Subject: Cooking arm for our kitchen islands

Hello,

We fit out demonstration and home kitchens where recipes are cooked by robot. We need a seven-axis robot arm that stands beside the hob, with its controller in the base, a camera at the wrist and a two-finger gripper. We plan on 1,000 a year.

It must carry 5 kg at the tool flange, tool included, and 9 kg for short moments. The flange should reach at least 550 mm from the shoulder, every joint should manage 160°/s, and the hand should return to a point within ±0.1 mm. The gripper picks up small steel seasoning bowls by the rim (114 mm across, 3 mm rim, 200 g filled) and objects up to 60 mm wide. One fitter installs the arm, so keep it under 10 kg complete.

Our worktops have a 110 mm round hole with six M4 bolts round it on a 134 mm circle. Apart from cable plugs, nothing may hang more than 100 mm below the worktop surface. Some arms go on an open stand instead, with four M6 screws on a 90 mm circle and two 4 mm dowels. Other tools will follow, with six M4 screws on a 49 mm circle. Our camera is a 90 mm stereo unit with USB and two M3 threads 45 mm apart.

The air holds steam and fat at 0 to 45 °C, so we ask for IP54 and no cables along the outside of the arm. Power is 24 V DC, 25 A. The arm must take our two-channel stop button and must not drop its load when the power fails.

You have your own machine shop and assembly hall, and the usual suppliers for sheet metal, welding, castings, forgings, extrusions, plastics, rubber, printed parts, electronics and drive components.

Kind regards,
Kitchen projects

The designer's answer:

**What 5 kg at arm's length asks of each joint**

I set 256 mm from shoulder to elbow, 210 mm to the wrist and 172.5 mm to the outer face of the 3 mm gripper adapter: 638.5 mm, against 550 asked. The worst case is the arm held out level. Shoulder: 5 × 9.81 × 0.6385 = 31 N m, plus about 14 N m for the arm's own estimated mass.

| Joints | Need at 5 kg | Need at 9 kg | Gear, rated / peak | Motor × ratio | Brake at the joint |
|---|---|---|---|---|---|
| J1, J2 | 45 N m | 70 N m | 60 / 107 | 0.75 × 100 = 75 | 78 |
| J3, J4 | 23 | 38 | 30 / 51 | 0.5 × 80 = 40 | 39 |
| J5, J6 | 9.3 | 16 | 10 / 29 | 0.22 × 80 = 18 | 24 |

J1 stands vertical and carries no weight as torque. It swings about 2.6 kg m², so 60 N m brings it to 180°/s in about 0.14 s, its own rotor not counted. J7 turns the tool about its own axis and shares the small size.

**The main choices**

| Choice | Taken | Rejected | Why |
|---|---|---|---|
| Joint sizes | three | one large size | gear, motor and output bearing weigh 582, 431 and 216 g; seven large sets add 1.4 kg, and their larger housings and links come on top, which takes 8.65 kg past the 10 kg limit |
| Reducer | strain wave | planetary | 5 arcmin of backlash is 0.9 mm at 638 mm; ±0.1 is asked |
| Pitch joint | link on one side | fork | a fork adds a cheek and a second bearing outside an 85 mm long cartridge |
| Links | cast, hollow | milled from solid | the closed, curved hollow cannot be reached by a cutter |
| Controller base | under the worktop | on the worktop | the 110 mm hole is there, and the worktop stays clear |

**One cartridge, seven times**

Each joint is a hollow cartridge that is built and tested aside: crossed roller bearing, short-cup gear, frameless motor, brake, two encoders and drive board. The short cup keeps it short enough to fit across a shoulder, at the price of a larger gear frame than a long cup would need.

The output bearing also takes tilt. When J2 pulls at its peak, J1's bearing takes 2 × 107 / 0.052 = 4.1 kN from that torque alone, against a static rating of 10.6 kN. When J6 does, J5's takes 2 × 29 / 0.0327 = 1.8 kN against 3.83.

Twelve M4 screws hold the large gear's cup: 12 × 6.0 kN × 0.15 × 15.5 mm = 167 N m, above the gear's 107 N m peak.

J1 to J4 have a pin that drops between the arms of a star wheel. The wheel slips on a lining, so a pin that falls at full speed loads the gear up to the slip, 78 or 39 N m against peaks of 107 and 51; the shock of the catch itself has to be worked out. The small joints have a spring-applied disc brake.

**Links that fold past each other**

Knuckles (shoulder, elbow, wrist) and swept links (upper arm, forearm, hand) alternate. A knuckle's neck is scooped out in front. The swept link is a flat disc on a slim neck that swells into a barrel, so the two can fold.

The upper arm's neck is the slimmest highly loaded section. Taken as a hollow ellipse of 46 × 25 mm with a 3 mm wall, its section modulus is about 1,750 mm³ the weak way. When J1 swings the arm sideways at its peak of 107 N m, that gives 61 MPa, about a third of the yield strength of A356-T6. Fatigue of the casting at its fillets, under repeated swings, is not shown by this and must be calculated before release.

**How each family is made at 1,000 a year**

| Pieces | Material | Process | What it asks of the shape |
|---|---|---|---|
| Six links | A356-T6 | gravity die cast on a core, bored | cast walls of 2.7 to 3 mm, large fillets, seats bored afterwards |
| Base, floor, collar, tool head, adapter | 6061-T6 | turned, drilled, some milling | round bodies, spigots |
| Joint housings, output flanges | 7075-T6 | turned, drilled | housing hard anodised for the seal lip |
| Motor shafts | 42CrMo4 | turned, hardened, ground | stepped journals |
| Star wheels, bearing retainers | C45 | laser cut | flat |
| Counter disc | S235 | laser cut, painted | flat, 4 mm |
| Caps | ABS | injection moulded | thin wall, snap barbs |
| Bands | silicone | cut from tube | stretched into grooves |
| Camera clevis and plate, gripper body, fingers | 6061-T6 | milled | open pockets |
| Gripper links | 7075-T6 | laser cut, reamed | flat, 4 mm |

Pressure die casting loses for the links: it cannot use a sand core, and trapped gas blisters in the T6 treatment.

Gears, motors, bearings, seals, brakes, encoders, camera and gripper actuator are bought. The windings, flangeless circular splines, encoder kits, brakes and the sealed gripper actuator are made to order.

**Keeping steam out**

A lip seal closes every turning gap. O-rings close the cartridge seats, caps, floor and tool head. Silicone bands cover the radial screws at the joints and the tool head. The five ports face down under the worktop.

**A gripper for a 3 mm rim**

A 140 N actuator pulls a crosshead, which swings two inner links; outer links keep the fingers parallel. A plain actuator is IP40 and lets steam in along its rod, so this one is sealed to IP54 by a wiper, which may take 10 N of the pull. At a 3 mm gap each side gives 65 N × 10.2 / 34.5 mm = 19 N at the pads, about 18 after friction. A 200 g bowl hangs 55.5 mm off its gripped wall and tilts with 109 N mm. Pads 16 mm long resist about 18 × 8 = 144 N mm.

**Cables through the joints**

The power and CAN wires run down the hollow axes from board to board, with two micro-coaxial cables for the camera. Each section is gripped before its joint and tied after it, so the twist is spread over a known length. There are no slip rings.

Lifting 5 kg at full speed takes about (7 + 5.2 + 2.8) × 1.15 + 0.7 = 18 A. The base has a 20 A fuse, and smaller fuses follow wherever the wire thins. Braking power goes to a resistor screwed to the base floor.

**Assembly and service**

1. Screw the counter disc to the base, then fit J1, the two controller boards and the floor.
2. Add links and cartridges outward, plugging each harness as it is reached and closing bands and caps on the way.
3. Fit collar, tool board, camera, tool head with its band, and gripper.

On site the base drops through the hole and the six M4 bolts go up into the disc. For service, a cartridge comes out as a unit once its links are off; its harness plugs in at both ends.

**Check against the brief**

| Target | Verdict |
|---|---|
| 5 kg at the flange, tool included | met within the rating while the load's centre lies within about 15 mm of the flange, where J5 and J6 need 9.3 of 10 N m; centred 50 mm out, 5 kg asks 11.8 N m of them, which is over their rating but under the 19 N m that the gear bears as a mean and the motor's 18 before friction; how warm the motors get at that load is to be tested |
| 9 kg briefly | met within the gears' peaks, at reduced speed: 70 of 107, 38 of 51 and 16 of 29 N m with the load at the flange |
| Reach 550 mm | met, 635.5 at the bare flange |
| 160°/s | met by the drives' ratings: 180 at J1 and J2, 225 elsewhere |
| ±0.1 mm | to be tested |
| 200 g bowl by the rim | met by calculation for a level bowl at rest; tipped or in motion to be tested |
| Objects of 60 mm | met, opens 70 |
| Under 10 kg | met, 8.65 estimated with a bowl |
| 110 mm hole, 134 mm circle | met, base 107, six M4 threads on 134 |
| 100 mm below the worktop | met, 85.5 |
| Stand, tool and camera patterns | met: four M6 threads and two 4 mm dowel holes on 90 mm, six M4 threads on 49 mm, two M3 screws 45 mm apart |
| IP54 | arm and gripper to be tested, the gripper's actuator being ordered to IP54; the vented camera rests on its own rating, which the buyer has yet to tell us; below IP54 it needs a sealed cover |
| 0 to 45 °C | to be tested |
| No cables along the arm | met along the links; short leads run to the gripper and the camera, the camera's through its bracket, but the gripper's 80 mm outside the tool head: unless the buyer agrees to that, the flange needs built-in contacts |
| 24 V, 25 A | met for lifting 5 kg at full speed, about 18 A; 9 kg would take more than the 20 A fuse allows, so it is lifted more slowly; hard acceleration to be tested |
| Two-channel stop | provided, with two switches in series; to be tested |
| Holds on power failure | met at 5 kg at rest, after the flange sinks by up to about 12 mm until the pins catch, and the gripper's actuator locks itself; stopping from full speed to be tested; missed at 9 kg: J4's brake slips at 39 N m, against 38 with the load at the flange and 42 with it centred 50 mm out; stronger disc springs must make the star wheels slip well above that, and well above 75 at J2, but a pin that falls at speed then loads the gears up to the slip, and their peaks are 51 and 107; how far the linings' friction strays, and what shock the gears bear, has to be worked out |

Limits and open points:

- The wires twist 2,400 to 3,600° per metre, and their life needs a test.
- The camera signal passes fifteen coaxial plugs on each wire, which also needs a test.
- With non-stop heavy swinging the base may run 30 to 40 K above the air, an estimate to be tested. In 45 °C air that is up to 85 °C and burns a hand: a safe surface is missed. A temperature sensor in the base must slow the arm in time; its place, its input on the controller board and the reading at which it acts have to be worked out with that test.
- At the finger pads, 307 mm from J6, the wrist can hold only a little under 3 kg within its rating, and the 18 N grip limits a rim-held bowl to about 0.26 kg.
- Travel is limited in software, without hard stops. So that one fault can't swing the arm into someone, each drive board needs a second processor, which also reads both of the joint's encoders and by itself cuts the motor's power at the limit or when they disagree. Until then this protection is missed; the circuit, its room on boards as small as 45 mm and its program have to be worked out.

**Still to go into the model below**

- Before release: disc springs, base sensor, doubled travel limit.

design.py (build123d, millimetres) builds the pieces and their assembly, and ends with product, the parts list, where each made piece names the folder of its shop programs. Its other words: bodies: what moves as one, the first standing still; joins: how the copies of a body hold; joints: a tree, each at 0 in the pose drawn; loops: pins that close a linkage; couples: gears, screws, belts and cables; order: each copy with the way it comes from, and how far; show: about six seconds of the product at work; stands: false if it is held, hung or bolted down; mounted: what a wall, door or bench holds; yearly: how many are made in a year; spec: the ratings, loads, sizes and flows of such a product; drives: what moves each axis; tools: tool points with their payload; harnesses: wires and cables with their ends, holds and runs, cut to length. Part 1 of 4:

FILE: design.py
"""Seven-axis kitchen arm, 5 kg payload, with its controller in the base, a wrist camera and a two-finger gripper."""

import math
from bisect import bisect
from collections import defaultdict
from functools import cache
from itertools import accumulate
from types import SimpleNamespace

from build123d import *


class Sizes(SimpleNamespace):
    __hash__ = object.__hash__


# ---------------------------------------------------------------- axes
SHOULDER_HEIGHT, UPPER_ARM_LENGTH, FOREARM_LENGTH, HAND_LENGTH, HEAD_LENGTH = 240.5, 256, 210, 144, 28.5
SEAM = {1: 137, 3: 153, 5: 128, 7: 114}  # of each roll joint, from the base or from the pitch axis before it
PITCH_BAND = {2: 11.5, 4: 4.5, 6: 2}  # middle of each pitch joint's band, from the roll axis
POSE = {1: 4, 2: -9, 3: 61, 4: 58.5, 5: 13.5, 6: 109, 7: 141}
TRAVEL = {1: 178, 2: 130, 3: 178, 4: 135, 5: 178, 6: 128, 7: 360}  # each way from upright

# ---------------------------------------------------------------- fits and screws
SLIP, PRESS, BOND = 0.04, 0.02, 0.06  # on diameter
EDGE, GAP = 0.3, 0.5
CORD, THIN_CORD = 1.5, 1  # O-rings
GLAND = {CORD: (2.6, 2), THIN_CORD: (1.6, 1.4)}  # their grooves: diameter below the bore that is sealed, and width
PITCH = {2: 0.4, 2.5: 0.45, 3: 0.5, 4: 0.7, 5: 0.8, 6: 1}
CLEARANCE = {2: 2.2, 2.5: 2.7, 3: 3.2, 4: 4.3}
CAP_HEAD, KEY, SUNK_HEAD, SUNK_BY = {2: 3.8, 2.5: 4.5, 3: 5.5, 4: 7}, {2: 1.5, 2.5: 2, 3: 2.5, 4: 3}, 2.24, 0.1

# ---------------------------------------------------------------- joint cartridges, in three sizes
# Z runs toward the output, from the seam of a roll joint. Screws are (thread, length); DIN 471 circlips are (groove, lug, width); keys are (length, height in the bore).
# Short-cup gears of sizes 25, 20 and 17 bear a mean of 75, 33 and 19 N m, and repeated peaks of 110, 51 and 29.
LARGE = Sizes(
    name="L", seat=76, band_at=7.5, band=7, side_screw=(3, 8),
    face=11, dish=(34, 42), link_pcd=53, link_screw=(4, 10), link_web=4,
    roller=(40, 65, 10), roller_pitch=52, roller_d=3.8, roller_kn=10.6, roller_grams=(93, 67), clamp_t=3.8,
    gear=25, ratio=100, rated=60, peak=107, speed=180, gear_pd=63.5, gear_od=69, gear_w=7.5, cup=10, gear_grams=(47, 38, 100),
    gear_screws=16, gear_screw=(2.5, 12), boss=40, boss_t=3, boss_bore=20, boss_pcd=31, boss_screw=(4, 10),
    motor=70, stack=10, coil=5, rim=2.5, air_gap_d=51, rotor_bore=40, motor_nm=0.75, motor_amps=12, peak_amps=21, motor_grams=(89, 96, 52), lead_r=30.5,
    cap_t=4.5, shaft=17, bearing="6803", bearing_od=26, tube=12, shrink=0.07, key=(3, 0.9), pin_at=23, coil_r=26, spring=Sizes(d=36.6, t=0.5, free=1.3, fitted=0.7, newtons=110),
    washer=Sizes(t=0.35, free=2.2),
    post_pcd=64, post_h=8, board=70, bus_x=6, bus_y=15, bus_pins=(8, 8), coax_x=(17, -9.5), head_angles=(35, -50), fuse=None, supply_amps=9.8)
MEDIUM = Sizes(
    name="M", seat=66, band_at=7, band=6, side_screw=(2.5, 6),
    face=10, dish=(26, 37), link_pcd=46, link_screw=(3, 8), link_web=3.5,
    roller=(30, 55, 10), roller_pitch=42.1, roller_d=3.8, roller_kn=8.36, roller_grams=(71, 49), clamp_t=3.3,
    gear=20, ratio=80, rated=30, peak=51, speed=225, gear_pd=50.8, gear_od=59, gear_w=6.5, cup=8, gear_grams=(52, 28, 62),
    gear_screws=16, gear_screw=(2, 10), boss=32, boss_t=2.5, boss_bore=15, boss_pcd=22.5, boss_screw=(3, 8),
    motor=60, stack=10, coil=4.5, rim=2.5, air_gap_d=43, rotor_bore=33, motor_nm=0.5, motor_amps=8, peak_amps=14, motor_grams=(68, 62, 39), lead_r=25.5,
    cap_t=4, shaft=15, bearing="6802", bearing_od=24, tube=10, shrink=0.06, key=(3, 0.9), pin_at=20, coil_r=22, spring=Sizes(d=31.7, t=0.4, free=1.1, fitted=0.6, newtons=80),
    washer=Sizes(t=0.35, free=2),
    post_pcd=54, post_h=8, board=59, bus_x=3, bus_y=13, bus_pins=(8, 6), coax_x=(9, -8.5), head_angles=(60, -60), fuse=7, supply_amps=6.5)
SMALL = Sizes(
    name="S", seat=53, band_at=6, band=5, side_screw=(2, 6),
    face=9, dish=(19, 29), link_pcd=37, link_screw=(2.5, 8), link_web=3,
    roller=(25, 41, 8), roller_pitch=32.7, roller_d=3, roller_kn=3.83, roller_grams=(29, 21), clamp_t=2.5,
    gear=17, ratio=80, rated=10, peak=29, speed=225, gear_pd=43.2, gear_od=47.2, gear_w=5.5, cup=7.5, gear_grams=(16, 18, 38),
    gear_screws=12, gear_screw=(2, 10), boss=27, boss_t=2, boss_bore=11, boss_pcd=18.5, boss_screw=(2.5, 8),
    motor=48, stack=8, coil=4, rim=1.8, air_gap_d=34, rotor_bore=25, motor_nm=0.22, motor_amps=4, peak_amps=9, motor_grams=(36, 37, 21), lead_r=20,
    cap_t=3.5, shaft=12, bearing="6801", bearing_od=21, tube=8, shrink=0.05, key=(2.5, 0.6), pin_at=None, coil_r=20,
    washer=Sizes(t=0.3, free=2),
    post_pcd=40, post_h=6, board=45, bus_x=1.5, bus_y=11.3, bus_pins=(4, 4), coax_x=(6.5, -6.5), head_angles=(-62, -62), fuse=5, supply_amps=2.9)
SIZE = {1: LARGE, 2: LARGE, 3: MEDIUM, 4: MEDIUM, 5: SMALL, 6: SMALL, 7: SMALL}
RING_SCREWS, RING_FIRST, BOSS_SCREWS = 8, 22.5, 12
NOSE, LAND, SEAT_END, LEDGE, NUT_PITCH = 3.5, 11, 15, 2, 0.5  # the housing's nose, its land in the link, and the end of the sealing bore behind that
GAP_SEAL, GAP_SEAL_W, SEAT_SEAL_Z = 2, 3, -13.2  # a lip seal closes the turning gap; the seat's O-ring is smaller than the bore with the screw holes
BARREL_ROOM = 0.8  # machined all round a roll cartridge and its board
CIRCLIP_PLAY = 0.1
KEY_PIN, KEY_BACK, CAP_PIN_L, SPLINE_RIM = 2, 0.8, 6, 2  # pins clock the circular spline in the housing, and the end cap in the spline's rim
SEAL_HUB, TAIL_FIT, TAIL_PILOT = 2.2, 0.02, 1  # the wave generator's hub; play of the rear journal, and its length beyond the bearing
WASHER_H, BEARING_W, SEAL_W, BUSH_L, RETAINER_T = 1.4, 5, 3, 4, 1.5
STAR_T, STAR_ARMS, STAR_HUB, STAR_HUB_L, STAR_PLAY, LINING_T, STAR_CIRCLIP, STAR_CIRCLIP_T = 2, 6, 20, 6, 0.2, 0.5, (19, 4, 2.6), 1.2
BRAKE_PIN, BRAKE_PIN_L, BRAKE_STROKE, PLUNGER_D, PLUNGER_L = 3, 8, 2.3, 5, 3.2
SOLENOID_D, SOLENOID_NOSE, SOLENOID_RIB, SOLENOID_FLANGE, SOLENOID_ARC, SOLENOID_OHMS = 12, 4.5, 7, 1.5, 26, 20
DISC_BRAKE, DISC_BRAKE_T, DISC_BRAKE_PCD, DISC_BRAKE_THREAD, BRAKE_WEB = 34, 9.5, 28, 4.5, 1.8
PLATE_T, BOARD_T, POST_FIRST = 6, 1.6, 30
SENSOR_GAP, CODE_T, CODE_PLAY, CODE_HUB, CODE_TRACK = 2.6, 1, 1, 4, 2.3  # board to code discs; their thickness, axial play and hub; the track's middle from the rim
READ_HEAD, READ_HEAD_PITCH = (5, 6, 1.2), 1.27  # across the track, along it, high; its terminals
HEADER_W, SOCKET_H, SLOT_PLAY = 3.8, 4, 0.3
PHASE_PITCH, PHASE_PIN, SIGNAL_PITCH, SIGNAL_PIN, TAIL_PLAY = 4.6, 1.5, 2, 0.5, 0.1
DOWEL, DOWEL_L, DOWEL_ANGLE = 3, 8, 180
TUBE_TOP, TUBE_WALL, TIE_POST = -3, 0.5, 20
TIE_PLATE_T, TIE_PLATE_W, TIE_BAR, TIE_WINDOW, TIE_SCREWS = 2.5, 9, 2.5, 3.5, (2.6, 2.1)
BUS_D, COAX_D, COAX_Y = {1: 4.2, 2: 4.2, 3: 3.6, 4: 2.8, 5: 2.4, 6: 2.4, 7: 2.4}, 0.39, 2.4  # the harness through each joint; its two coaxial cables, and their sockets from a board's middle
BUS_PEG, BUS_PEG_BACK, BUS_PEGS = 1.7, 3.2, {8: 7.5, 6: 5, 4: 7.5, 2: 2.5}  # the two pegs of a Nano-Fit header: hole, distance behind its mouth, spacing by number of pins

for s in (LARGE, MEDIUM, SMALL):
    s.nut, s.clamp_thread, s.ring_face = s.roller[1] + 2, s.roller[0] - 1, round(s.roller_pitch - 2.5)
    s.rear = s.seat - 2
    s.seal_bore = s.rear + 0.2
    s.cup_room = round(s.gear_pd + 1.8)
    s.collar = s.shaft + 2.5
    s.output_code, s.motor_code = s.tube + 13, s.tube + 24
    s.z_boss = -s.roller[2] - s.clamp_t - 0.2
    s.z_gear = s.z_boss - s.cup
    s.z_cap = s.z_gear - s.gear_w
    s.z_nose, s.z_skirt = s.z_gear + SEAL_HUB - SEAL_W, s.z_cap - s.cap_t
    s.z_front_bearing = s.z_cap - SEAL_W - 1 - WASHER_H
    s.z_stack = s.z_cap - s.cap_t - 1 - s.coil
    s.z_brake = s.z_stack - s.stack - 1
    s.z_star = s.z_brake - LINING_T - STAR_T
    s.z_pin = s.z_star - GAP
    s.z_collar = s.z_brake - (STAR_HUB_L if s.pin_at else GAP)
    s.z_rear_bearing = s.z_collar - (0 if s.pin_at else DISC_BRAKE_T - BEARING_W)
    s.z_back = s.z_rear_bearing - BEARING_W - (0 if s.pin_at else BRAKE_WEB)
    s.z_plate, s.z_end, s.z_board = s.z_back + PLATE_T, s.z_back + 1, s.z_back - s.post_h
    s.z_ring, s.z_tail = s.z_board + SENSOR_GAP, s.z_rear_bearing - BEARING_W - TAIL_PILOT
    s.z_tube, s.z_shaft_end, s.z_bush = s.z_ring + CODE_T / 2, s.z_ring + CODE_T + CODE_PLAY, s.z_ring + CODE_HUB + CODE_PLAY

# Contacts, as (place along the row, diameter): U, thermistor, V, thermistor, W; and the brake coil's two.
MOTOR_PINS = [(i * PHASE_PITCH / 2, SIGNAL_PIN if i % 2 else PHASE_PIN) for i in range(-2, 3)]
BRAKE_PINS = [(side * SIGNAL_PITCH / 2, SIGNAL_PIN) for side in (-1, 1)]

# ---------------------------------------------------------------- links
# Each is a drum about X, open toward +X, on a neck that runs down to a barrel about Z (drum and barrel are radii).
# lean and waist: (size, depth where it starts, depth where it is complete). The scoop in front has a throat and a sloping shelf.
SHOULDER = Sizes(pitch=2, roll=1, drum=41.5, barrel=41.5, back=70, crown=5, edge=26, lean=(28, 92, 3), waist=(33, 92, 48), full=2.4,
                 throat=-6.5, shelf=64, slope=14, camber=(9, 6.5), scoop=26, soft=22, blend=19, wall=3)
UPPER_ARM = Sizes(pitch=2, roll=3, drum=41.5, barrel=36, back=44.5, crown=1, edge=15, lean=(11, 82, 25), waist=(23, 97, 40), full=4,
                  throat=-18.5, shelf=51, slope=28, camber=(3, 7), scoop=14, soft=21, blend=17, wall=3, cap=66)
ELBOW = Sizes(pitch=4, roll=3, drum=36, barrel=36, back=71, crown=6, edge=26, lean=(36, 92, 7), waist=(31, 92, 46), full=2.4,
              throat=-9, shelf=62, slope=15, camber=(9, 6), scoop=24, soft=26, blend=19, wall=2.8)
FOREARM = Sizes(pitch=4, roll=5, drum=36, barrel=30, back=35, crown=1, edge=14, lean=(8, 68, 21), waist=(18, 84, 36), full=4,
                throat=-12, shelf=41, slope=30, camber=(2.5, 6), scoop=12, soft=19, blend=14, wall=2.9, cap=57)
WRIST = Sizes(pitch=6, roll=5, drum=30, barrel=30, back=66.5, crown=6, edge=26, lean=(36, 73, 7), waist=(23.5, 73, 36), full=2.4,
              throat=-9, shelf=45.5, slope=15, camber=(7.5, 5), scoop=20, soft=23, blend=15, wall=2.7)
HAND = Sizes(pitch=6, roll=7, drum=30, barrel=29, back=31, crown=1, edge=13, lean=(6, 60, 18), waist=(19, 61, 25), full=4,
             throat=-8, shelf=32, slope=27, camber=(2, 5), scoop=10, soft=15, blend=12, wall=2.9, cap=47)
GROOVE, BAND_T, LIP = 0.5, 1.1, 0.7
BAND_GRIP = 0.25
MOUTH_STOCK = 1.5
CAP_SEAT, CAP_RIM, CAP_T, CAP_H, CAP_SEAL_Z, CAP_SKIRT, CAP_PLAY = 1.5, 2, 1.6, 3.2, -0.9, 3.6, 0.15
BARB, BARB_Z, BARB_W, BARB_ANGLE, UNDERCUT, UNDERCUT_H = 0.3, -1.8, 5, 35, 0.8, 4  # four barbs on each cap

for k in (SHOULDER, UPPER_ARM, ELBOW, FOREARM, WRIST, HAND):
    p, r = SIZE[k.pitch], SIZE[k.roll]
    k.pitch_frame = Pos(PITCH_BAND[k.pitch] + p.band_at, 0, 0) * Rot(0, 90, 0)
    k.lip_end = -p.band_at + p.band / 2 + LIP
    if k.roll < k.pitch:  # a knuckle stands on a roll output and holds a pitch cartridge
        seam = {1: SHOULDER_HEIGHT, 3: UPPER_ARM_LENGTH, 5: FOREARM_LENGTH}[k.roll] - SEAM[k.roll]
        k.roll_frame, k.mouth = Pos(0, 0, -seam), PITCH_BAND[k.pitch] - p.band / 2
    else:  # a swept link hangs on a pitch output and holds a roll cartridge
        seam = SEAM[k.roll]
        k.pitch_frame = Rot(0, 180, 0) * k.pitch_frame
        k.roll_frame, k.mouth = Rot(0, 180, 0) * Pos(0, 0, seam), MOUTH_STOCK - PITCH_BAND[k.pitch] - p.band / 2 - LIP - GAP
        k.z_cap, k.opening = k.back - PITCH_BAND[k.pitch] - p.band_at - CAP_SEAT, k.cap - 2 * CAP_RIM
    k.foot = seam - r.band_at - r.band / 2

# ---------------------------------------------------------------- base
BASE_D, BASE_BORE, BASE_H, BASE_ROOF = 107, 100, 71.5, 10  # the controller housing hangs under the counter
FLOOR_T, FLOOR_WEB, FLOOR_SPIGOT, FLOOR_POCKET, FOOT_PCD = 3, 8, 10, 79, 90
FLOOR_SEAL_Z = 10.5
RESISTOR = Sizes(length=27, width=27.4, body=14, foot=(8.7, 2), holes=(18.3, 19.8), boss=(8, 1))  # the braking resistor's case, MIL-PRF-18546 style RE70
RESISTOR_Y, RESISTOR_OHMS, RESISTOR_WATTS = -22, 5, 25  # it lies on the floor, which is its heat sink
DISC_D, DISC_T, DISC_PCD, COUNTER_PCD = 146, 4, 94, 134  # the base drops through a round hole of 110 in the counter
PORT_PCD, PORT_PITCH, PORT_THREAD, PORT_L, PORT_FLANGE = 56, 55, 16, 15, (20, 4)  # the ports face down, clear of any counter
INLET_H, INLET_BORE = 14, 10.4
DECK_D, DECK_FLAT, DECK_PCD, DECK_POSTS = 97, 8, 88, (12, 20)  # the two boards of the controller
DECK_ANGLES = (182, 270, 358)
POWER_PLUGS = {"J1": -12.5, "J2": 7, "J3": 28, "J4": -30, "J5": 18}  # X along the boards' straight edge
INLET_PEG, INLET_PEG_BACK = 3, 8.6  # the peg of the Mega-Fit header: hole, distance behind its mouth
CONTROL_PLUGS = {"J1": -30, "J2": -12.5, "J3": 12.5}

# ---------------------------------------------------------------- tool head; Z from the seam of J7
COLLAR_END, COLLAR_SPIGOT, COLLAR_BORE, COLLAR_WEB = 27, 52, 44, 3.5
HEAD_BAND = HAND_LENGTH - SEAM[7]
ADAPTER_D, ADAPTER_T, ADAPTER_SPIGOT, FLANGE_PCD = 57, 3, 4, 49
HEAD_END, HEAD_D, HEAD_BORE = HEAD_BAND + HEAD_LENGTH - ADAPTER_T, 56, 41
FITTING_Z, FITTING_SEAT, BUTTON_ANGLES = 42.5, 27.2, (25, 155)
SOCKET_THREAD, SOCKET_FLATS, SOCKET_PLAY, SOCKET_FLANGE, SOCKET_NUT, NUT_SEAT = 9, 8.2, 0.1, 12.5, (11, 2), 21  # panel cut-out and nut of a size 0 push-pull socket
TOOL_BOARD_D, TOOL_BOARD_PCD, TOOL_BOARD_HOLE, INSULATOR_T = 43, 37, 7, 0.3
TOOL_POST, TOOL_POST_H = (8, 0), 30
CLEVIS_Z, CLEVIS_H, CLEVIS_W, CLEVIS_GAP, CLEVIS_SEAT, CLEVIS_BASE, CLEVIS_EYE, DUCT = 16, 14, 26, 20, 27.5, 5, 48, 4.5
CLEVIS_SCREW_X, TILT_SCREW_Z = 5.4, 3.3
HEAD_SEAL_Z, ADAPTER_SEAL_Z, GROMMET_D, GROMMET_WALL, GROMMET_L = HEAD_BAND + 2.5, -ADAPTER_T - 1.3, 5, 1.35, 4
CAMERA_AT, CAMERA_L, CAMERA_W, CAMERA_H, CAMERA_SCREWS = 86, 90, 26, 31, 45
CAMERA_PLATE_Z, CAMERA_PLATE_T, TONGUE_H = 10.5, 3, 11
VENTS, VENT_PITCH, VENT_W, VENT_DEPTH = 21, 3, 1.6, 3
CAMERA_BLEND, CAMERA_BEZEL, HAIRLINE = 2.5, 5, 0.6  # the back's edge, the front frame, and the groove between two shells
PLUG_D, PLUG_L, PLUG_ELBOW, PLUG_TAIL, BOOT_L = 9.5, 32, 23, 15, 24
PLUG_RINGS, PLUG_NECK, COLLET_NUT = (6, 8, 10), 6.6, (8, 5)  # grooves of the release sleeve; the tail and its nut

# ---------------------------------------------------------------- gripper; Z from the adapter, the fingers open along X
GRIP_W, GRIP_T, GRIP_BOX, CHEEK, EAR = 30, 26, 53, 4, 6
OUTER_PIVOT, INNER_PIVOT, FINGER_LINK, LEVER, LEVER_ANGLE = (30, 80), (20, 86), 37, 14, 112
LINK_W, LINK_T, PIN, PIN_PLAY, SIDE_PLAY = 6, 4, 3, 0.05, 0.2
FINGER_L, FINGER_W, FINGER_FACE, FINGER_T, OPENING = 22, 18, 3.7, 5, 70
PAD_T, PAD_L, PAD_W, PAD_CORNER = 1.5, 16, 17, 1.5
ACTUATOR_W, ACTUATOR_Z, ACTUATOR_L, ROD_D, ROD_OUT, ROD_WIPER = 19, 9, 41, 5, 6, (8, 2.5)
GRIP_PLUG_Z, GRIP_PLUG_D, GRIP_PLUG_Y, GRIP_PLUG_RINGS = 20, 8, (-17, 4), (4.5, 6)
PIVOT_L, PIVOT_HEAD, ACTUATOR_SCREW_AT = 25, (5.3, 1.8), (14, 5)
BOWL_D, BOWL_H, BOWL_SIDE, BOWL_WALL, BOWL_Z, SQUEEZE = 114, 63, 30, 3, 127, 0.2
SLOT = GRIP_T - 2 * CHEEK
MIDDLE = SLOT - 2 * LINK_T - 4 * SIDE_PLAY  # thickness of what lies between a pair of links


def swing(gap):
    """Angle of the finger links from Z at that gap between the pads."""
    return math.degrees(math.asin((gap / 2 + PAD_T + FINGER_FACE - INNER_PIVOT[0]) / FINGER_LINK))


def polar(start, length, angle):
    return start[0] + length * math.sin(math.radians(angle)), start[1] + length * math.cos(math.radians(angle))


def lever_pin(gap):
    return polar(INNER_PIVOT, LEVER, swing(gap) - LEVER_ANGLE)


GRIP_GAP = BOWL_WALL - 2 * SQUEEZE

# ---------------------------------------------------------------- sketches and features
UP, DOWN = (Align.CENTER, Align.CENTER, Align.MIN), (Align.CENTER, Align.CENTER, Align.MAX)
OVER = Rot(180, 0, 0)


def steps(z, *rows):
    """Corners (radius, z) of a stepped face that runs down from z; a row is (diameter, z at its end), or a cone (diameter, z, diameter there)."""
    corners = []
    for d, end, *cone in rows:
        corners += [c for c in ((d / 2, z), ((cone or [d])[0] / 2, end)) if c not in corners]
        z = end
    return corners


def broken(corners, size=EDGE):
    """The same line with its square outside corners chamfered; the metal lies to its right."""
    out = corners[:1]
    for a, b, c in zip(corners, corners[1:], corners[2:]):
        u, v = Vector(*b) - Vector(*a), Vector(*c) - Vector(*b)
        if u.normalized().cross(v.normalized()).Z < -0.8 and min(u.length, v.length) > 2.2 * size and b[0]:
            out += [tuple(Vector(*b) - u.normalized() * size)[:2], tuple(Vector(*b) + v.normalized() * size)[:2]]
        else:
            out.append(b)
    return out + corners[-1:]


def turned(outside, inside, grooves=(), recesses=()):
    """Half section of a turned piece. Grooves outside and recesses inside are (diameter, z from, z to)."""
    return Sizes(outside=broken([inside[0], *outside, inside[-1]])[1:-1], inside=broken([outside[-1], *inside[::-1], outside[0]])[-2:0:-1], grooves=grooves, recesses=recesses)


def half_section(corners, at=Location()):
    return Face(Wire.make_polygon([(r, 0, z) for r, z in corners])).moved(at)


def spin(corners, at=Location(), mode=Mode.ADD):
    revolve(half_section(corners, at), Axis(at), mode=mode)


def spin_turned(t):
    spin(t.outside + t.inside[::-1])
    for d, a, b in t.grooves:
        spin([(d / 2, a), (d, a), (d, b), (d / 2, b)], mode=Mode.SUBTRACT)
    for d, a, b in t.recesses:
        spin([(0, a), (d / 2, a), (d / 2, b), (0, b)], mode=Mode.SUBTRACT)


def to_axis(corners):
    return [(0, corners[0][1]), *corners, (0, corners[-1][1])]


def ring(bore, d, top, bottom):
    return turned(steps(top, (d, bottom)), steps(top, (bore, bottom)))


def square_ring(bore, d, top, bottom):
    return Sizes(outside=steps(top, (d, bottom)), inside=steps(top, (bore, bottom)), grooves=(), recesses=())


def gland(bore, cord, z):
    depth, width = GLAND[cord]
    return bore - depth, z + width / 2, z - width / 2


def circle_of(pcd, z, count, first=0, way=Location()):
    """Places on a bolt circle; each Z points out of the work."""
    return [Rot(0, 0, first + 360 * i / count) * Pos(pcd / 2, 0, z) * way for i in range(count)]


def round_of(d, z, count=RING_SCREWS, first=0):
    return circle_of(d, z, count, first, Rot(0, 90, 0))


def within(frame, places):
    return [frame * p for p in places]


def plain(places, d, depth, **more):
    return Sizes(**{"places": places, "d": d, "depth": depth, "tap": 0, "sink": 0, "ream": 0, **more})


def reamed(places, d, depth):
    return plain(places, round(d - 0.2, 1), depth + 1, ream=d)


def sunk(places, m, depth):
    return plain(places, CLEARANCE[m], depth + 0.5, sink=round(SUNK_HEAD * m + 2 * SUNK_BY, 2))


def tapped(places, m, length, pitch=None):
    pitch = pitch or PITCH[m]
    return plain(places, m - pitch, length + 3.6 * pitch, tap=m, pitch=pitch, tap_depth=length + 2 * pitch)


def drill(*patterns):
    for h in patterns:
        d = h.ream or h.d
        wall = steps(0, (h.tap, -h.tap_depth), (d, -h.depth)) if h.tap else steps(0.02, (h.sink + 0.04, (d - h.sink) / 2, d), (d, -h.depth)) if h.sink else steps(0, (d, -h.depth))
        for place in h.places:
            spin([(0, 0.2), (wall[0][0], 0.2), *wall, (0, -h.depth - 0.3 * d)], place, Mode.SUBTRACT)


# ---------------------------------------------------------------- skin of the links
def ease(t):
    t = min(max(t, 0), 1)
    return t * t * (3 - 2 * t)


def joined(a, b, size):
    """Two bodies, given by their distances, joined with a fillet of that size."""
    return min(a, b) - (max(size - abs(a - b), 0) ** 3 / (6 * size * size) if size > 0.01 else 0)


def trimmed(a, b, size):
    """What two bodies share, with the edge rounded."""
    return -joined(-a, -b, size)


def outside_skin(k, x, y, z):
    """How far a point lies outside a link: the neck is scooped, filleted to the drum, and both are closed by the crowned back."""
    lean, slim = k.lean[0] * ease((z + k.lean[1]) / (k.lean[1] - k.lean[2])), ease((z + k.waist[1]) / (k.waist[1] - k.waist[2]))
    deep, wide, n = k.barrel + lean / 2, k.barrel + (k.waist[0] - k.barrel) * slim, 2 + (k.full - 2) * slim
    u, v = abs(x + lean / 2) / deep, max(abs(y) / wide, 1e-6)
    size = (u ** n + v ** n) ** (1 / n)
    neck = (size - 1) * size ** (n - 1) / math.hypot(u ** (n - 1) / deep, v ** (n - 1) / wide)
    across, slope = (y / k.barrel) ** 2, math.radians(k.slope)
    shelf = (z + k.shelf + k.camber[1] * across) * math.cos(slope) + (x - k.throat) * math.sin(slope)
    neck = trimmed(trimmed(neck, joined(x - k.throat + k.camber[0] * across, shelf, k.scoop), k.soft), z, 10)
    radius = math.hypot(y, z)
    both = joined(radius - k.drum, neck, k.blend * ease(4 * (k.mouth - x) / k.drum))
    return trimmed(both, k.crown * ease(radius / k.drum / 1.5) - k.back - x, k.edge * ease((z + k.lean[1]) / (k.lean[1] - k.drum / 2)))


def on_skin(k, start, way):
    """Where a line from inside a link leaves it."""
    (x, y, z), (u, v, w) = start, way
    gap = lambda t: outside_skin(k, x + t * u, y + t * v, z + t * w)
    low = high = 0
    a = b = gap(0)
    while b < 0:
        low, high = high, high + max(-0.8 * b, 0.3)
        a, b = b, gap(high)
    return start + way * (high - b * (high - low) / (b - a))


def section_lines(k, count=84, fine=600):
    """Back and throat point of each section: they fan from the drum's mouth round the throat, then run level down the barrel."""
    top, middle, lines = (k.drum + k.shelf + (k.mouth - k.throat) * math.tan(math.radians(k.slope))) / 2, Vector(k.mouth, 0, 0), []
    for i in range(fine + 1):
        turn = math.pi / 2 * (1 - (1 - min(i / fine / 0.6, 1)) ** 2)
        pivot, way = Vector(k.mouth, 0, -top - (k.foot - top) * (max(i / fine - 0.3, 0) / 0.7) ** 3), Vector(-math.sin(turn), 0, math.cos(turn))
        start = pivot + way * (middle - pivot).dot(way)
        lines.append((on_skin(k, start, way), on_skin(k, start, -way)))
        middle = (lines[-1][0] + lines[-1][1]) / 2
    run = [0, *accumulate(math.hypot((p[0] - q[0]).length * (1 + 1.5 * ease(p[0].Z / k.drum / 2 + 0.5)), 1.3 * (p[1] - q[1]).length) for p, q in zip(lines, lines[1:]))]
    for j in range(count):
        i = min(bisect(run, length := run[-1] * j / (count - 1)), fine)
        yield [p + (q - p) * ((length - run[i - 1]) / (run[i] - run[i - 1])) for p, q in zip(lines[i - 1], lines[i])]


def lofted(halves):
    rows = [half + [Vector(p.X, -p.Y, p.Z) for p in half[::-1]] for half in halves]
    skin = Face.make_surface_from_array_of_points([row[5:] + row[:6] for row in rows], tol=0.1, min_deg=3, max_deg=3)
    return Solid(Shell([skin, *(Face(Wire([e])) for e in skin.edges() if (e @ 0 - e @ 1).length < 0.001)]))


@cache
def hull(k, count=36):
    """A link's outer body and the room inside it, each one loft through the same sections."""
    outer, inner, lines = [], [], list(section_lines(k))
    for j, (back, throat) in enumerate(lines):
        middle, turns = (back + throat) / 2, [math.pi * (i + 0.5) / count for i in range(count)]
        outer.append([on_skin(k, middle, ((back - middle) * math.cos(t) + Vector(0, 0.9 * k.drum * math.sin(t), 0)).normalized()) for t in turns])
        normals = [Vector(*(outside_skin(k, x + u, y + v, z + w) - outside_skin(k, x - u, y - v, z - w) for u, v, w in ((1, 0, 0), (0, 1, 0), (0, 0, 1)))).normalized() for x, y, z in outer[-1]]
        inner.append([p - Vector(n.X * (j > 0), n.Y, n.Z * (j < len(lines) - 1)) * k.wall for p, n in zip(outer[-1], normals)])
    return lofted(outer), lofted(inner)


def cartridge_rim(s, radius, end):
    """The end of a link round a cartridge, with the groove of its band."""
    return steps(end, (2 * radius, s.band / 2 - s.band_at), (2 * (radius - GROOVE), -s.band / 2 - s.band_at))


def cartridge_seat(s, end):
    return steps(end, (s.seat + 2 * EDGE, end - EDGE, s.seat), (s.seat, -LAND), (s.seal_bore + 2 * EDGE, -LAND - EDGE, s.seal_bore), (s.seal_bore, -SEAT_END - 0.5))


def barrel_room(s):
    """Behind its seat, a barrel is cut clear of the whole cartridge, wherever the sand core lay."""
    return (s.rear + 2 * BARREL_ROOM, s.z_back - BARREL_ROOM), (s.board + 2 * BARREL_ROOM, s.z_board - BOARD_T - BARREL_ROOM)


def output_rim(s, radius):
    """The end of a link round a roll joint's output flange."""
    return steps(s.band_at + s.band / 2, (2 * (radius - GROOVE), s.band_at - s.band / 2), (2 * radius, GAP / 2))


def output_seat(s, bore, web, end):
    return steps(s.face + web, (bore, s.face), (s.seat, end + EDGE), (s.seat, end, s.seat + 2 * EDGE))


def band_holes(s, radius, z, frame=Location(), skip=0):
    return sunk(within(frame, round_of(2 * (radius - GROOVE), z)[skip:]), s.side_screw[0], radius - s.seat / 2)


def knuckle_holes(k):
    p, r = SIZE[k.pitch], SIZE[k.roll]
    return band_holes(p, k.drum, -p.band_at, k.pitch_frame, skip=1), band_holes(r, k.barrel, r.band_at, k.roll_frame)  # none in the throat, where no driver reaches


def link_room(k):
    """The cored room of a link, which ends at the ledges and the web."""
    p, r = SIZE[k.pitch], SIZE[k.roll]
    ledge = lambda s, radius: [(radius + 2, 0), (radius + 2, -SEAT_END - 7), (s.rear / 2 - 0.3, 0.6 - SEAT_END)]
    with BuildPart() as room:
        add(hull(k)[1])
        if k.roll < k.pitch:
            spin(to_axis(ledge(p, k.drum)), k.pitch_frame, Mode.SUBTRACT)
            spin(to_axis([(r.seat / 2 - 2.5, r.face + LEDGE - 0.5), (k.barrel + 2, r.face + LEDGE + 8), (k.barrel + 2, 0)]), k.roll_frame, Mode.SUBTRACT)
        else:
            spin(to_axis(steps(p.face + p.link_web, (2 * k.drum - 4, p.face + p.link_web - 2, 2 * k.drum), (2 * k.drum, -p.band_at))), k.pitch_frame, Mode.SUBTRACT)
            spin(to_axis(ledge(r, k.barrel)), k.roll_frame, Mode.SUBTRACT)
    return room.part.solids().sort_by(SortBy.VOLUME)[-1]


def make_knuckle(k):
    p, r = SIZE[k.pitch], SIZE[k.roll]
    body, room = hull(k)[0], link_room(k)
    with BuildPart() as link:
        add(body)
        spin(to_axis(cartridge_rim(p, k.drum, k.lip_end)), k.pitch_frame)
        spin(to_axis(output_rim(r, k.barrel)), k.roll_frame)
        spin(to_axis(cartridge_seat(p, k.lip_end)), k.pitch_frame, Mode.SUBTRACT)
        spin(to_axis(output_seat(r, r.seat - 4, LEDGE + 0.5, GAP / 2)), k.roll_frame, Mode.SUBTRACT)
        add(room, mode=Mode.SUBTRACT)
        drill(*knuckle_holes(k))
    return link.part


def tie_seat(k):
    """On the edge of the web's bore."""
    p = SIZE[k.pitch]
    return k.pitch_frame * Pos(p.dish[1] / 2, 0, p.face + p.link_web)


def tie_screws(z):
    return [Pos(TIE_SCREWS[0], side * TIE_SCREWS[1], z) for side in (-1, 1)]


def swept_holes(k):
    p, r = SIZE[k.pitch], SIZE[k.roll]
    web = lambda count, first: within(k.pitch_frame, circle_of(p.link_pcd, p.face + p.link_web, count, first))
    return (band_holes(r, k.barrel, -r.band_at, k.roll_frame), plain(web(RING_SCREWS, RING_FIRST), CLEARANCE[p.link_screw[0]], p.link_web + 0.5),
            reamed(web(1, DOWEL_ANGLE), DOWEL + SLIP, p.link_web), tapped(within(tie_seat(k), tie_screws(0)), 2, p.link_web))


def make_swept_link(k):
    p, r = SIZE[k.pitch], SIZE[k.roll]
    body, room = hull(k)[0], link_room(k)
    with BuildPart() as link:
        add(body)
        spin(to_axis(cartridge_rim(r, k.barrel, -GAP / 2)), k.roll_frame)
        spin(to_axis(steps(k.lip_end + GAP, (2 * k.drum + 3, -p.band_at))), k.pitch_frame, Mode.SUBTRACT)
        spin(to_axis(cartridge_seat(r, -GAP / 2)), k.roll_frame, Mode.SUBTRACT)
        spin(to_axis(output_seat(p, p.dish[1], p.link_web, k.lip_end + GAP)), k.pitch_frame, Mode.SUBTRACT)
        add(room, mode=Mode.SUBTRACT)
        spin(to_axis(steps(-SEAT_END, *barrel_room(r))), k.roll_frame, Mode.SUBTRACT)
        spin(to_axis(steps(k.z_cap + 3, (k.cap + 0.4, k.z_cap), (k.opening + 2 * EDGE, k.z_cap - EDGE, k.opening), (k.opening, k.z_cap + BARB_Z),
                           (k.opening + 2 * UNDERCUT, k.z_cap + BARB_Z - UNDERCUT_H))), k.pitch_frame, Mode.SUBTRACT)
        drill(*swept_holes(k))
    return link.part


def cap_notch(k):
    with BuildSketch(Plane.XZ.offset(1.2 - k.cap / 2)) as notch:  # for the blade that lifts the cap
        Rectangle(5, 1.6, align=(Align.CENTER, Align.MIN))
    return notch.sketch


def make_cap(k):
    """Crowned cover over a pitch joint's screws. An O-ring seals it, and its barbs snap under the link's rim; their backs slope, so that a blade lifts it."""
    r, skirt, tip, crown = k.cap / 2, k.opening / 2 - CAP_PLAY, k.opening / 2 + BARB, CAP_H + 0.8
    groove, top, bottom = gland(k.opening, THIN_CORD, CAP_SEAL_Z)
    root = groove / 2
    with BuildPart() as cap:
        spin([(root, BARB_Z + CAP_PLAY), (skirt, BARB_Z + CAP_PLAY), (tip, BARB_Z - BARB), (tip, BARB_Z - BARB - 0.2), (skirt - 0.2, -CAP_SKIRT), (root, -CAP_SKIRT)])
        with BuildSketch():
            with GridLocations(2 * skirt * math.sin(math.radians(BARB_ANGLE)), 0, 2, 1):
                Rectangle(BARB_W, k.cap)
        extrude(amount=-CAP_SKIRT, mode=Mode.INTERSECT)
        with BuildSketch(Plane.XZ):
            with BuildLine():
                TangentArc((0, crown), (r - 0.8, CAP_H), tangent=(1, 0))
                Polyline((r - 0.8, CAP_H), (r - 0.1, CAP_H - 0.7), (r, 0), (skirt, 0), (skirt, top), (root, top), (root, bottom), (skirt, bottom), (skirt, 0.4 - CAP_SKIRT),
                         (skirt - 0.2, -CAP_SKIRT), (root - 0.4, -CAP_SKIRT), (root - 1, bottom), (root - 1.1, CAP_H - CAP_T - 0.4), (root - 1.5, CAP_H - CAP_T))
                TangentArc((0, crown - CAP_T), (root - 1.5, CAP_H - CAP_T), tangent=(1, 0))
                Line((0, crown - CAP_T), (0, crown))
            make_face()
        revolve(axis=Axis.Z)
        extrude(cap_notch(k), CAP_RIM, dir=(0, 1, 0), mode=Mode.SUBTRACT)
    return cap.part


def tie_plate_outline():
    """Its bar overhangs the web's bore; the tie goes through the window, round the bar and the harness"""
    with BuildSketch() as plate:
        RectangleRounded(4 * TIE_BAR, TIE_PLATE_W, 1.5)
        with Locations((-TIE_BAR / 2, 0)):
            RectangleRounded(TIE_BAR, TIE_WINDOW, 0.5, mode=Mode.SUBTRACT)
    return plate.sketch


def tie_plate_holes():
    return (plain(tie_screws(TIE_PLATE_T), CLEARANCE[2], TIE_PLATE_T + 0.5),)


def make_tie_plate():
    with BuildPart() as plate:
        extrude(tie_plate_outline(), TIE_PLATE_T)
        drill(*tie_plate_holes())
    return plate.part


def make_band(s, radius):
    with BuildPart() as band:
        Cylinder(radius - GROOVE - BAND_GRIP + BAND_T, s.band)
        Hole(radius - GROOVE - BAND_GRIP)
    return band.part


# ---------------------------------------------------------------- made pieces of a cartridge
def housing_section(s):
    w = s.roller[2]
    return turned(steps(NOSE, (s.seat - 2 * GAP_SEAL, NOSE - GAP_SEAL_W), (s.seat - 0.6, -NOSE), (s.seat - 0.6, -NOSE - 0.8, s.seat - SLIP), (s.seat - SLIP, -LAND), (s.rear, s.z_end)),
                  steps(NOSE, (s.nut, 0), (s.roller[1], -w), (s.ring_face + 6, 0.5 + s.z_boss), (s.cup_room, s.z_gear), (s.gear_od - s.shrink, s.z_skirt + 0.5),
                        (s.gear_od - s.shrink, s.z_skirt, s.gear_od + 0.1), (s.gear_od + 0.1, s.z_stack), (s.motor + BOND, s.z_end)),
                  grooves=[gland(s.seal_bore, CORD, SEAT_SEAL_Z)], recesses=[(s.nut + 0.4, 0.9, -0.1)])


def gear_screws(s, d):
    """They draw the housing and the circular spline onto the end cap; friction alone holds 1.7 times the peak torque."""
    return round_of(d, s.z_cap - s.cap_t / 2, s.gear_screws)


def housing_key(s, d):
    """Behind the spline's seat, so that the keyway finds it before the fit begins."""
    return round_of(d, s.z_skirt - KEY_BACK, 1, 180 / s.gear_screws)[0]


def cap_key(s, d):
    """Opposite the housing's; it enters the spline's notch before the end cap enters the bore."""
    return round_of(d, s.z_cap - s.cap_t / 2, 1, 180 + 180 / s.gear_screws)[0]


def plate_screws(s, d):
    return round_of(d, s.z_plate - 2, 3, POST_FIRST + 75)


def housing_holes(s):
    return (tapped(round_of(s.seat - SLIP, -s.band_at), s.side_screw[0], (s.seat - s.roller[1]) / 2),
            sunk(gear_screws(s, s.rear), s.gear_screw[0], (s.rear - s.gear_od) / 2), sunk(plate_screws(s, s.rear), 2, (s.rear - s.motor) / 2),
            reamed([housing_key(s, s.rear)], KEY_PIN - PRESS, (s.rear - s.gear_od) / 2))


def make_housing(s):
    with BuildPart() as housing:
        spin_turned(housing_section(s))
        drill(*housing_holes(s))
    return housing.part


def bearing_nut_section(s):
    return ring(round(s.roller_pitch + 2), s.nut, NOSE - 0.2, 0)


def bearing_nut_holes(s):
    return (plain(circle_of(round((s.roller_pitch + 1 + s.nut) / 2), NOSE - 0.2, 4), 1.6, NOSE),)  # for the pin spanner


def make_bearing_nut(s):
    with BuildPart() as nut:
        spin_turned(bearing_nut_section(s))
        drill(*bearing_nut_holes(s))
    return nut.part


def output_flange_section(s):
    """Its journal is pressed into the roller bearing and ends in the clamp nut's thread."""
    d, _, w = s.roller
    return turned(steps(s.face, (s.seat - SLIP, NOSE + GAP), (s.ring_face, 0), (d + PRESS / 2, 1.2 - w), (s.clamp_thread, s.z_boss), (s.boss_bore - PRESS, s.z_boss - s.boss_t)),
                  steps(s.face, (s.dish[1], 0.5, s.dish[0]), (s.tube + 3, -2, s.tube - 1), (s.tube - 1, TUBE_TOP), (s.tube + BOND, s.z_boss - s.boss_t)),
                  grooves=[(s.clamp_thread - 0.8, 1.2 - w, -w)])


def boss_screws(s, z):
    """At a friction of 0.15 they hold the flexspline to 167, 71 and 38 N m."""
    return circle_of(s.boss_pcd, z, BOSS_SCREWS, 0, OVER)


def output_flange_holes(s):
    rim = s.face - NOSE - GAP
    return (tapped(round_of(s.seat - SLIP, s.band_at), s.side_screw[0], s.side_screw[1] - 1.9),
            tapped(circle_of(s.link_pcd, s.face, RING_SCREWS, RING_FIRST), s.link_screw[0], rim),
            reamed(circle_of(s.link_pcd, s.face, 1, DOWEL_ANGLE), DOWEL - PRESS, rim),
            tapped(boss_screws(s, s.z_boss), s.boss_screw[0], s.boss_screw[1] - s.boss_t))


def make_output_flange(s):
    with BuildPart() as flange:
        spin_turned(output_flange_section(s))
        drill(*output_flange_holes(s))
    return flange.part


def clamp_nut_section(s):
    """It bears on the roller bearing's inner ring alone, whatever that ring's width."""
    top = -s.roller[2]
    return turned(steps(top, (s.ring_face, top - 0.5), (s.ring_face + 3, top - s.clamp_t)), steps(top, (s.clamp_thread, top - s.clamp_t)))


def clamp_nut_holes(s):
    return (plain(circle_of(round((s.clamp_thread + s.ring_face + 3) / 2), -s.roller[2] - s.clamp_t, 4, 45, OVER), 2, s.clamp_t + 0.5),)  # for the pin spanner


def make_clamp_nut(s):
    with BuildPart() as nut:
        spin_turned(clamp_nut_section(s))
        drill(*clamp_nut_holes(s))
    return nut.part


def end_cap_section(s):
    """It plugs the circular spline and keeps it round."""
    end = s.z_front_bearing - BEARING_W
    return turned(steps(s.z_cap, (s.cup_room - SLIP, s.z_skirt), (s.bearing_od + 3, end)),
                  steps(s.z_cap, (s.shaft + 1, s.z_cap - 0.8), (s.shaft + 6, s.z_front_bearing + WASHER_H), (s.bearing_od, end)))


def end_cap_holes(s):
    m, length = s.gear_screw
    return tapped(gear_screws(s, s.cup_room), m, length + SUNK_BY - (s.rear - s.cup_room) / 2), reamed([cap_key(s, s.cup_room)], KEY_PIN - PRESS, CAP_PIN_L)


def make_end_cap(s):
    with BuildPart() as cap:
        spin_turned(end_cap_section(s))
        drill(*end_cap_holes(s))
    return cap.part


def star_circlip_z(s):
    return s.z_star - s.spring.fitted - STAR_CIRCLIP_T


def motor_shaft_section(s, stock=0):
    """Seat of the wave generator, front journal, rotor flange with its shoulder, hub of the star wheel, rear journal, threaded tail; stock: left for grinding."""
    journal, tail, hub, grooves = s.shaft + PRESS / 2 + stock, s.shaft - TAIL_FIT, [], []
    if s.pin_at:
        hub.append((STAR_HUB, s.z_rear_bearing + 0.4))
        grooves.append((STAR_CIRCLIP[0], star_circlip_z(s) + STAR_CIRCLIP_T + CIRCLIP_PLAY, star_circlip_z(s)))
    return turned(steps(s.z_nose, (s.shaft - 1 + PRESS + stock, s.z_cap + GAP), (journal, s.z_front_bearing - BEARING_W), (s.collar, s.z_brake + 5.4),
                        (s.rotor_bore - BOND, s.z_brake + 1), (s.rotor_bore + 2, s.z_brake), *hub, (s.collar, s.z_collar), (tail + stock, s.z_tail + 0.4), (tail + stock, s.z_tail, tail), (tail, s.z_shaft_end)),
                  steps(s.z_nose, (s.tube + 1, s.z_bush + BUSH_L), (s.tube + 2, s.z_shaft_end)), grooves)


def make_motor_shaft(s):
    with BuildPart() as shaft:
        spin_turned(motor_shaft_section(s))
    return shaft.part


def star_wheel_outline(s):
    with BuildSketch() as star:
        Circle(s.pin_at - BRAKE_PIN / 2 - 0.7)
        with PolarLocations(s.air_gap_d / 2 - GAP, STAR_ARMS, 180 / STAR_ARMS):  # the stator passes over their tips
            RectangleRounded(6, 4, 0.5, align=(Align.MAX, Align.CENTER))
        fillet(star.vertices().filter_by(lambda v: abs(math.hypot(v.X, v.Y) - s.pin_at + BRAKE_PIN / 2 + 0.7) < 0.01 and abs(v.Y) > 1), 1)
        Circle((STAR_HUB + STAR_PLAY) / 2, mode=Mode.SUBTRACT)
    return star.sketch


def make_star_wheel(s):
    """A disc spring presses it on a lining. When the pin falls in at speed, it slips at 0.78 or 0.49 N m, which is 78 or 39 N m at the joint."""
    with BuildPart() as star:
        extrude(star_wheel_outline(s), STAR_T, dir=(0, 0, 1))
    return star.part


def header_outline(pins, x=0, play=0):
    with BuildSketch() as header:
        with Locations((x, 0)):
            SlotCenterToCenter(pins[-1][0] - pins[0][0], HEADER_W + play, rotation=90)
    return header.sketch


def brake_lug(play=0):
    """The disc brake's header reaches in to its body."""
    outer, inner = SMALL.coil_r + HEADER_W / 2, DISC_BRAKE / 2 - 2.5
    with BuildSketch() as lug:
        with Locations(((outer + inner) / 2, 0)):
            RectangleRounded(outer - inner + play, SIGNAL_PITCH + HEADER_W + play, (HEADER_W + play) / 2)
    return lug.sketch


def brake_plate_section(s):
    """The rear bearing is shut in between its lip and the retainer, or between its web and the disc brake."""
    bores = [(s.bearing_od - 3, s.z_rear_bearing), (s.bearing_od, s.z_back)] if s.pin_at else [(DISC_BRAKE, s.z_back + BRAKE_WEB), (s.bearing_od - 3, s.z_back)]
    return turned(steps(s.z_plate, (s.motor + BOND - SLIP, s.z_end), (s.rear, s.z_back)), steps(s.z_plate, *bores))


def brake_plate_slots(s):
    return [header_outline(MOTOR_PINS, -s.lead_r, SLOT_PLAY)] + ([] if s.pin_at else [brake_lug(SLOT_PLAY)])


def brake_screws(s, z):
    if s.pin_at:
        return [Rot(0, 0, side * SOLENOID_ARC) * Pos(s.pin_at, 0, z) * OVER for side in (-1, 1)]
    return circle_of(DISC_BRAKE_PCD, z, 3, 90, OVER)


def retainer_screws(s, z):
    return circle_of(s.bearing_od + 6, z, 3, 60, OVER)


def board_posts(s, z):
    return circle_of(s.post_pcd, z, 3, POST_FIRST, OVER)


def brake_plate_holes(s):
    holes = [tapped(plate_screws(s, s.motor + BOND), 2, 3.6), tapped(board_posts(s, s.z_back), 2, PLATE_T)]
    if s.pin_at:
        return holes + [tapped(brake_screws(s, s.z_back) + retainer_screws(s, s.z_back), 2, PLATE_T), reamed([Pos(s.pin_at, 0, s.z_back) * OVER], SOLENOID_D, PLATE_T)]
    return holes + [sunk(brake_screws(s, s.z_back), 2, BRAKE_WEB)]


def make_brake_plate(s):
    with BuildPart() as plate:
        spin_turned(brake_plate_section(s))
        for slot in brake_plate_slots(s):
            extrude(slot.moved(Pos(0, 0, s.z_back)), PLATE_T, dir=(0, 0, 1), mode=Mode.SUBTRACT)
        drill(*brake_plate_holes(s))
    return plate.part


def bearing_retainer_outline(s):
    r = s.bearing_od / 2 + 1.5
    with BuildSketch() as retainer:
        Circle(r)
        with Locations(*[p.position for p in retainer_screws(s, 0)]):
            Circle(3.2)
        fillet(retainer.vertices().filter_by(lambda v: abs(math.hypot(v.X, v.Y) - r) < 0.01 and abs(v.Y) > 1), 1)
        Circle(r - 3, mode=Mode.SUBTRACT)
    return retainer.sketch


def bearing_retainer_holes(s):
    return (sunk(retainer_screws(s, 0), 2, RETAINER_T),)


def make_bearing_retainer(s):
    with BuildPart() as retainer:
        extrude(bearing_retainer_outline(s), RETAINER_T, dir=(0, 0, 1))
        drill(*bearing_retainer_holes(s))
    return retainer.part


def make_cable_tube(s):
    with BuildPart() as tube:
        Cylinder(s.tube / 2, TUBE_TOP - s.z_tube, align=UP)
        Hole(s.tube / 2 - TUBE_WALL)
    return tube.part

def make_drive_board(s):
    with BuildPart() as board:
        Cylinder(s.board / 2, BOARD_T, align=UP)
        Hole(s.tube / 2 - TUBE_WALL)
        with PolarLocations(s.post_pcd / 2, 3, -POST_FIRST):
            Hole(CLEARANCE[2] / 2)
        for y, pins in zip((s.bus_y, -s.bus_y), s.bus_pins):
            with Locations((s.bus_x - BUS_PEG_BACK, y)), GridLocations(0, BUS_PEGS[pins], 1, 2):
                Hole(BUS_PEG / 2)
        for x, pins in ((-s.lead_r, MOTOR_PINS), (s.coil_r, BRAKE_PINS)):
            for y, d in pins:
                with Locations((x, y)):
                    Hole((d + TAIL_PLAY) / 2)
    return board.part


# ---------------------------------------------------------------- bought parts of a cartridge
def make_ring(bore, d, width):
    """Bushes, washers and linings."""
    with BuildPart() as part:
        spin_turned(ring(bore, d, width, 0))
    return part.part


def make_ball_outer_ring(s):
    with BuildPart() as part:  # with the balls and their seals, which lie back from its faces
        seal, land = s.shaft + 3, s.bearing_od - 3.6
        spin_turned(turned(steps(BEARING_W, (s.bearing_od, 0)), steps(BEARING_W, (land, BEARING_W - 0.3), (seal, 3.3), (s.shaft + 1.8, 1.7), (seal, 0.3), (land, 0))))
    return part.part


def make_ball_inner_ring(s):
    with BuildPart() as part:
        spin_turned(turned(steps(BEARING_W, (s.shaft + 2.9, 0)), steps(BEARING_W, (s.shaft, 0)), grooves=[(s.shaft + 1.8, 3.3, 1.7)]))
    return part.part


def make_roller_outer_ring(s):
    r, v, (_, d, w) = s.roller_pitch / 2 + 0.25, s.roller_d * 0.7, s.roller
    with BuildPart() as part:
        spin(broken([(r, 0), (d / 2, 0), (d / 2, -w), (r, -w)], 0.5) + [(r, -w / 2 - v), (r + v, -w / 2), (r, v - w / 2)])
    return part.part


def make_roller_inner_ring(s):
    r, v, (d, _, w) = s.roller_pitch / 2, s.roller_d * 0.7, s.roller
    with BuildPart() as part:
        spin(broken([(r - 0.25, -w), (d / 2, -w), (d / 2, 0), (r - 0.25, 0)], 0.5) + [(r - 0.25, v - w / 2), (r, v - w / 2), (r + v, -w / 2), (r, -w / 2 - v), (r - 0.25, -w / 2 - v)])
    return part.part


def make_circular_spline(s):
    end, slot = s.z_skirt - SPLINE_RIM, KEY_PIN + SLIP
    with BuildPart() as spline:  # ground to h6; keyway and notch line up the three rings of screw holes within 0.04
        spin_turned(turned(steps(s.z_gear, (s.gear_od, end)), steps(s.z_gear, (s.gear_pd + 0.1, s.z_cap), (s.cup_room, s.z_skirt), (s.motor - 2 * s.rim + 2 * GAP, end))))
        with Locations(housing_key(s, s.gear_od)):
            Box(s.gear_od, slot, 2 * s.key[1] + 0.1, mode=Mode.SUBTRACT)
        with BuildSketch(Plane(cap_key(s, s.cup_room))):
            SlotCenterPoint((s.cap_t, 0), (-0.1, 0), slot)
        extrude(amount=s.gear_od - s.cup_room, both=True, mode=Mode.SUBTRACT)
        drill(plain(gear_screws(s, s.gear_od), CLEARANCE[s.gear_screw[0]], (s.gear_od - s.gear_pd) / 2))
    return spline.part


def make_flexspline(s):
    d, z = s.gear_pd - 0.3, s.z_boss
    with BuildPart() as cup:
        spin_turned(turned(steps(z, (s.boss, z - 0.5), (d - 2.5, z - 1.5, d - 0.5), (d - 0.5, s.z_gear), (d, s.z_cap + GAP)),
                           steps(z, (s.boss_bore, z - 0.9), (d - 2.9, z - 1.7, d - 1.3), (d - 1.3, s.z_cap + GAP))))
        spin_turned(ring(s.boss_bore, s.boss, z, z - s.boss_t))
        drill(plain(boss_screws(s, z - s.boss_t), CLEARANCE[s.boss_screw[0]], s.boss_t + 1))
    return cup.part


def make_wave_generator(s):
    ball, race, hub, back = 0.07 * s.gear_pd, 0.41 * s.gear_pd, s.z_gear + SEAL_HUB, s.z_cap + GAP
    with BuildPart() as cam:
        spin_turned(turned(steps(hub, (s.tube + 6, s.z_gear), (s.gear_pd - 1.9, back)), steps(hub, (s.tube + 4, s.z_nose), (s.shaft - 1, back))))
        spin([(race - 0.4 * ball, back), (race - 0.4 * ball, back + ball), (race + 0.4 * ball, back + ball), (race + 0.4 * ball, back)], mode=Mode.SUBTRACT)
        with Locations(*circle_of(2 * race, back + 0.5, 23)):
            Cylinder(ball / 2, ball, align=UP)
    return cam.part


def make_stator(s):
    with BuildPart() as stack:
        spin_turned(square_ring(s.air_gap_d, s.motor, 0, -s.stack))
        with PolarLocations(s.air_gap_d / 2, 18):
            Box(2.4, 1.2, s.stack, align=DOWN, mode=Mode.SUBTRACT)
    return stack.part


def add_header(s, outline, top, x, pins):
    """A moulded post from a coil to its socket on the drive board, and its pins."""
    end = s.z_board + SOCKET_H + GAP
    extrude(outline.moved(Pos(0, 0, end)), top - end, dir=(0, 0, 1))
    for y, d in pins:
        spin(to_axis(steps(0, (d, d / 2 - SOCKET_H), (d, -SOCKET_H, d / 2))), Pos(x, y, end))


def make_windings(s):
    back = s.z_stack - s.stack - s.coil
    with BuildPart() as coils:
        for bottom in (s.z_stack, back):
            spin_turned(ring(s.air_gap_d + 2.6, s.motor - 2 * s.rim, bottom + s.coil, bottom))
        for z in (s.z_stack + s.coil, back):
            with Locations(*circle_of(s.air_gap_d, z, 18, 5)):
                Box(s.motor - s.air_gap_d, 0.8, 1.5 * s.coil, mode=Mode.SUBTRACT)
        add_header(s, header_outline(MOTOR_PINS, -s.lead_r), back + 1, -s.lead_r, MOTOR_PINS)
    return coils.part


def make_board_socket(pins):
    with BuildPart() as strip:
        extrude(header_outline(pins), SOCKET_H, dir=(0, 0, 1))
        for y, d in pins:
            spin(to_axis(steps(SOCKET_H, (d + 0.8, SOCKET_H - 0.5, d), (d, 0.2))), Pos(0, y, 0), Mode.SUBTRACT)
            with Locations((0, y)):
                Cylinder(d / 2, BOARD_T, align=DOWN)
    return strip.part


def make_rotor(s):
    with BuildPart() as rotor:
        spin_turned(ring(s.rotor_bore, s.air_gap_d - 1.2, 0, -s.stack))
        with PolarLocations(s.air_gap_d / 2, 20):
            Box(5, 0.5, s.stack, align=DOWN, mode=Mode.SUBTRACT)
    return rotor.part


def make_lip_seal(s):
    r = s.shaft / 2
    with BuildPart() as seal:
        spin([(r, 2.4), (r + 0.6, 2.8), (r + 1.2, 1), (r + 2.2, 1), (r + 2.2, SEAL_W), (r + 2.7, SEAL_W), (r + 3, SEAL_W - 0.3), (r + 3, 0), (r + 0.6, 0), (r, 2)])
    return seal.part


def make_tube_seal(s):
    r = s.tube / 2
    with BuildPart() as seal:  # it turns with the wave generator and keeps the gear's grease out of the hollow shaft, which leads to the code discs
        spin([(r, 2.4), (r + 0.4, 2.7), (r + 0.9, 0.9), (r + 1.4, 0.9), (r + 1.4, SEAL_W), (r + 2, SEAL_W), (r + 2, EDGE), (r + 2 - EDGE, 0), (r + 0.5, 0), (r, 2)])
    return seal.part


def make_gap_seal(s):
    r, w = s.seat / 2 - GAP_SEAL, GAP_SEAL
    with BuildPart() as seal:  # its jacket grips in the link, and its lip runs on the housing's nose
        spin([(r, 0.3), (r + 0.4, 0.2), (r + 0.9, GAP_SEAL_W - 0.8), (r + w - 0.6, GAP_SEAL_W - 0.8), (r + w - 0.6, 0), (r + w, 0),
              (r + w, GAP_SEAL_W - EDGE), (r + w - EDGE, GAP_SEAL_W), (r + 0.5, GAP_SEAL_W), (r, 0.9)])
    return seal.part


def make_disc_spring(s):
    bore, rim, t = STAR_HUB / 2 + STAR_PLAY, s.spring.d / 2, s.spring.t
    top = s.spring.fitted + 0.2
    with BuildPart() as spring:
        spin([(bore, 0), (rim, top - t), (rim, top), (bore, t)])
    return spring.part


def make_wave_washer(s):
    t, turns = s.washer.t, [math.radians(10 * i) for i in range(36)]
    wave = lambda r: Edge.make_spline([(r * math.cos(a), r * math.sin(a), (WASHER_H - t) * (1 + math.cos(3 * a)) / 2) for a in turns], periodic=True)
    with BuildPart() as washer:  # at its working height, to which the front bearing presses it from its free one
        extrude(Face.make_surface_from_curves(wave(s.bearing_od / 2 - 2), wave(s.bearing_od / 2 - 0.3)), t, dir=(0, 0, 1))
    return washer.part


def make_o_ring(bore, cord):
    with BuildPart() as seal:
        Torus((bore - GLAND[cord][0] + cord) / 2, cord / 2)
    return seal.part


def make_circlip(groove, lug, width, t):
    r, gap = groove / 2, 3.3
    with BuildPart() as clip:
        with BuildSketch():
            with Locations((0, 0.2 * width)):
                Circle(r + 0.8 * width)
            Rectangle(3 * gap, r + lug, align=(Align.CENTER, Align.MAX))
            Circle(r + lug, mode=Mode.INTERSECT)
            Circle(r, mode=Mode.SUBTRACT)
            Rectangle(gap, r + 2 * lug, align=(Align.CENTER, Align.MAX), mode=Mode.SUBTRACT)
            with Locations((0, -math.sqrt((r + lug - 1.7) ** 2 - gap ** 2))), GridLocations(2 * gap, 0, 2, 1):
                Circle(0.8, mode=Mode.SUBTRACT)
        extrude(amount=t)
    return clip.part


def make_cable_funnel(s):
    with BuildPart() as funnel:  # lines the mouth of the output flange
        spin(steps(1, (s.tube + 3, 0.5), (s.tube + 3, -2, s.tube - 1 - BOND), (s.tube - 1 - BOND, -6)) + steps(1, (s.tube + 2.4, -1.8, s.tube - 1.8), (s.tube - 1.8, -6))[::-1])
    return funnel.part


def grommet_section(hole, bore):
    return turned(steps(BOARD_T + 0.8, (hole + 1.4, -0.8)), steps(BOARD_T + 0.8, (bore, -0.8)), grooves=[(hole, BOARD_T, 0)])


def make_board_grommet(j):
    with BuildPart() as grommet:  # it grips the harness on the axis
        spin_turned(grommet_section(SIZE[j].tube - 2 * TUBE_WALL, BUS_D[j]))
    return grommet.part
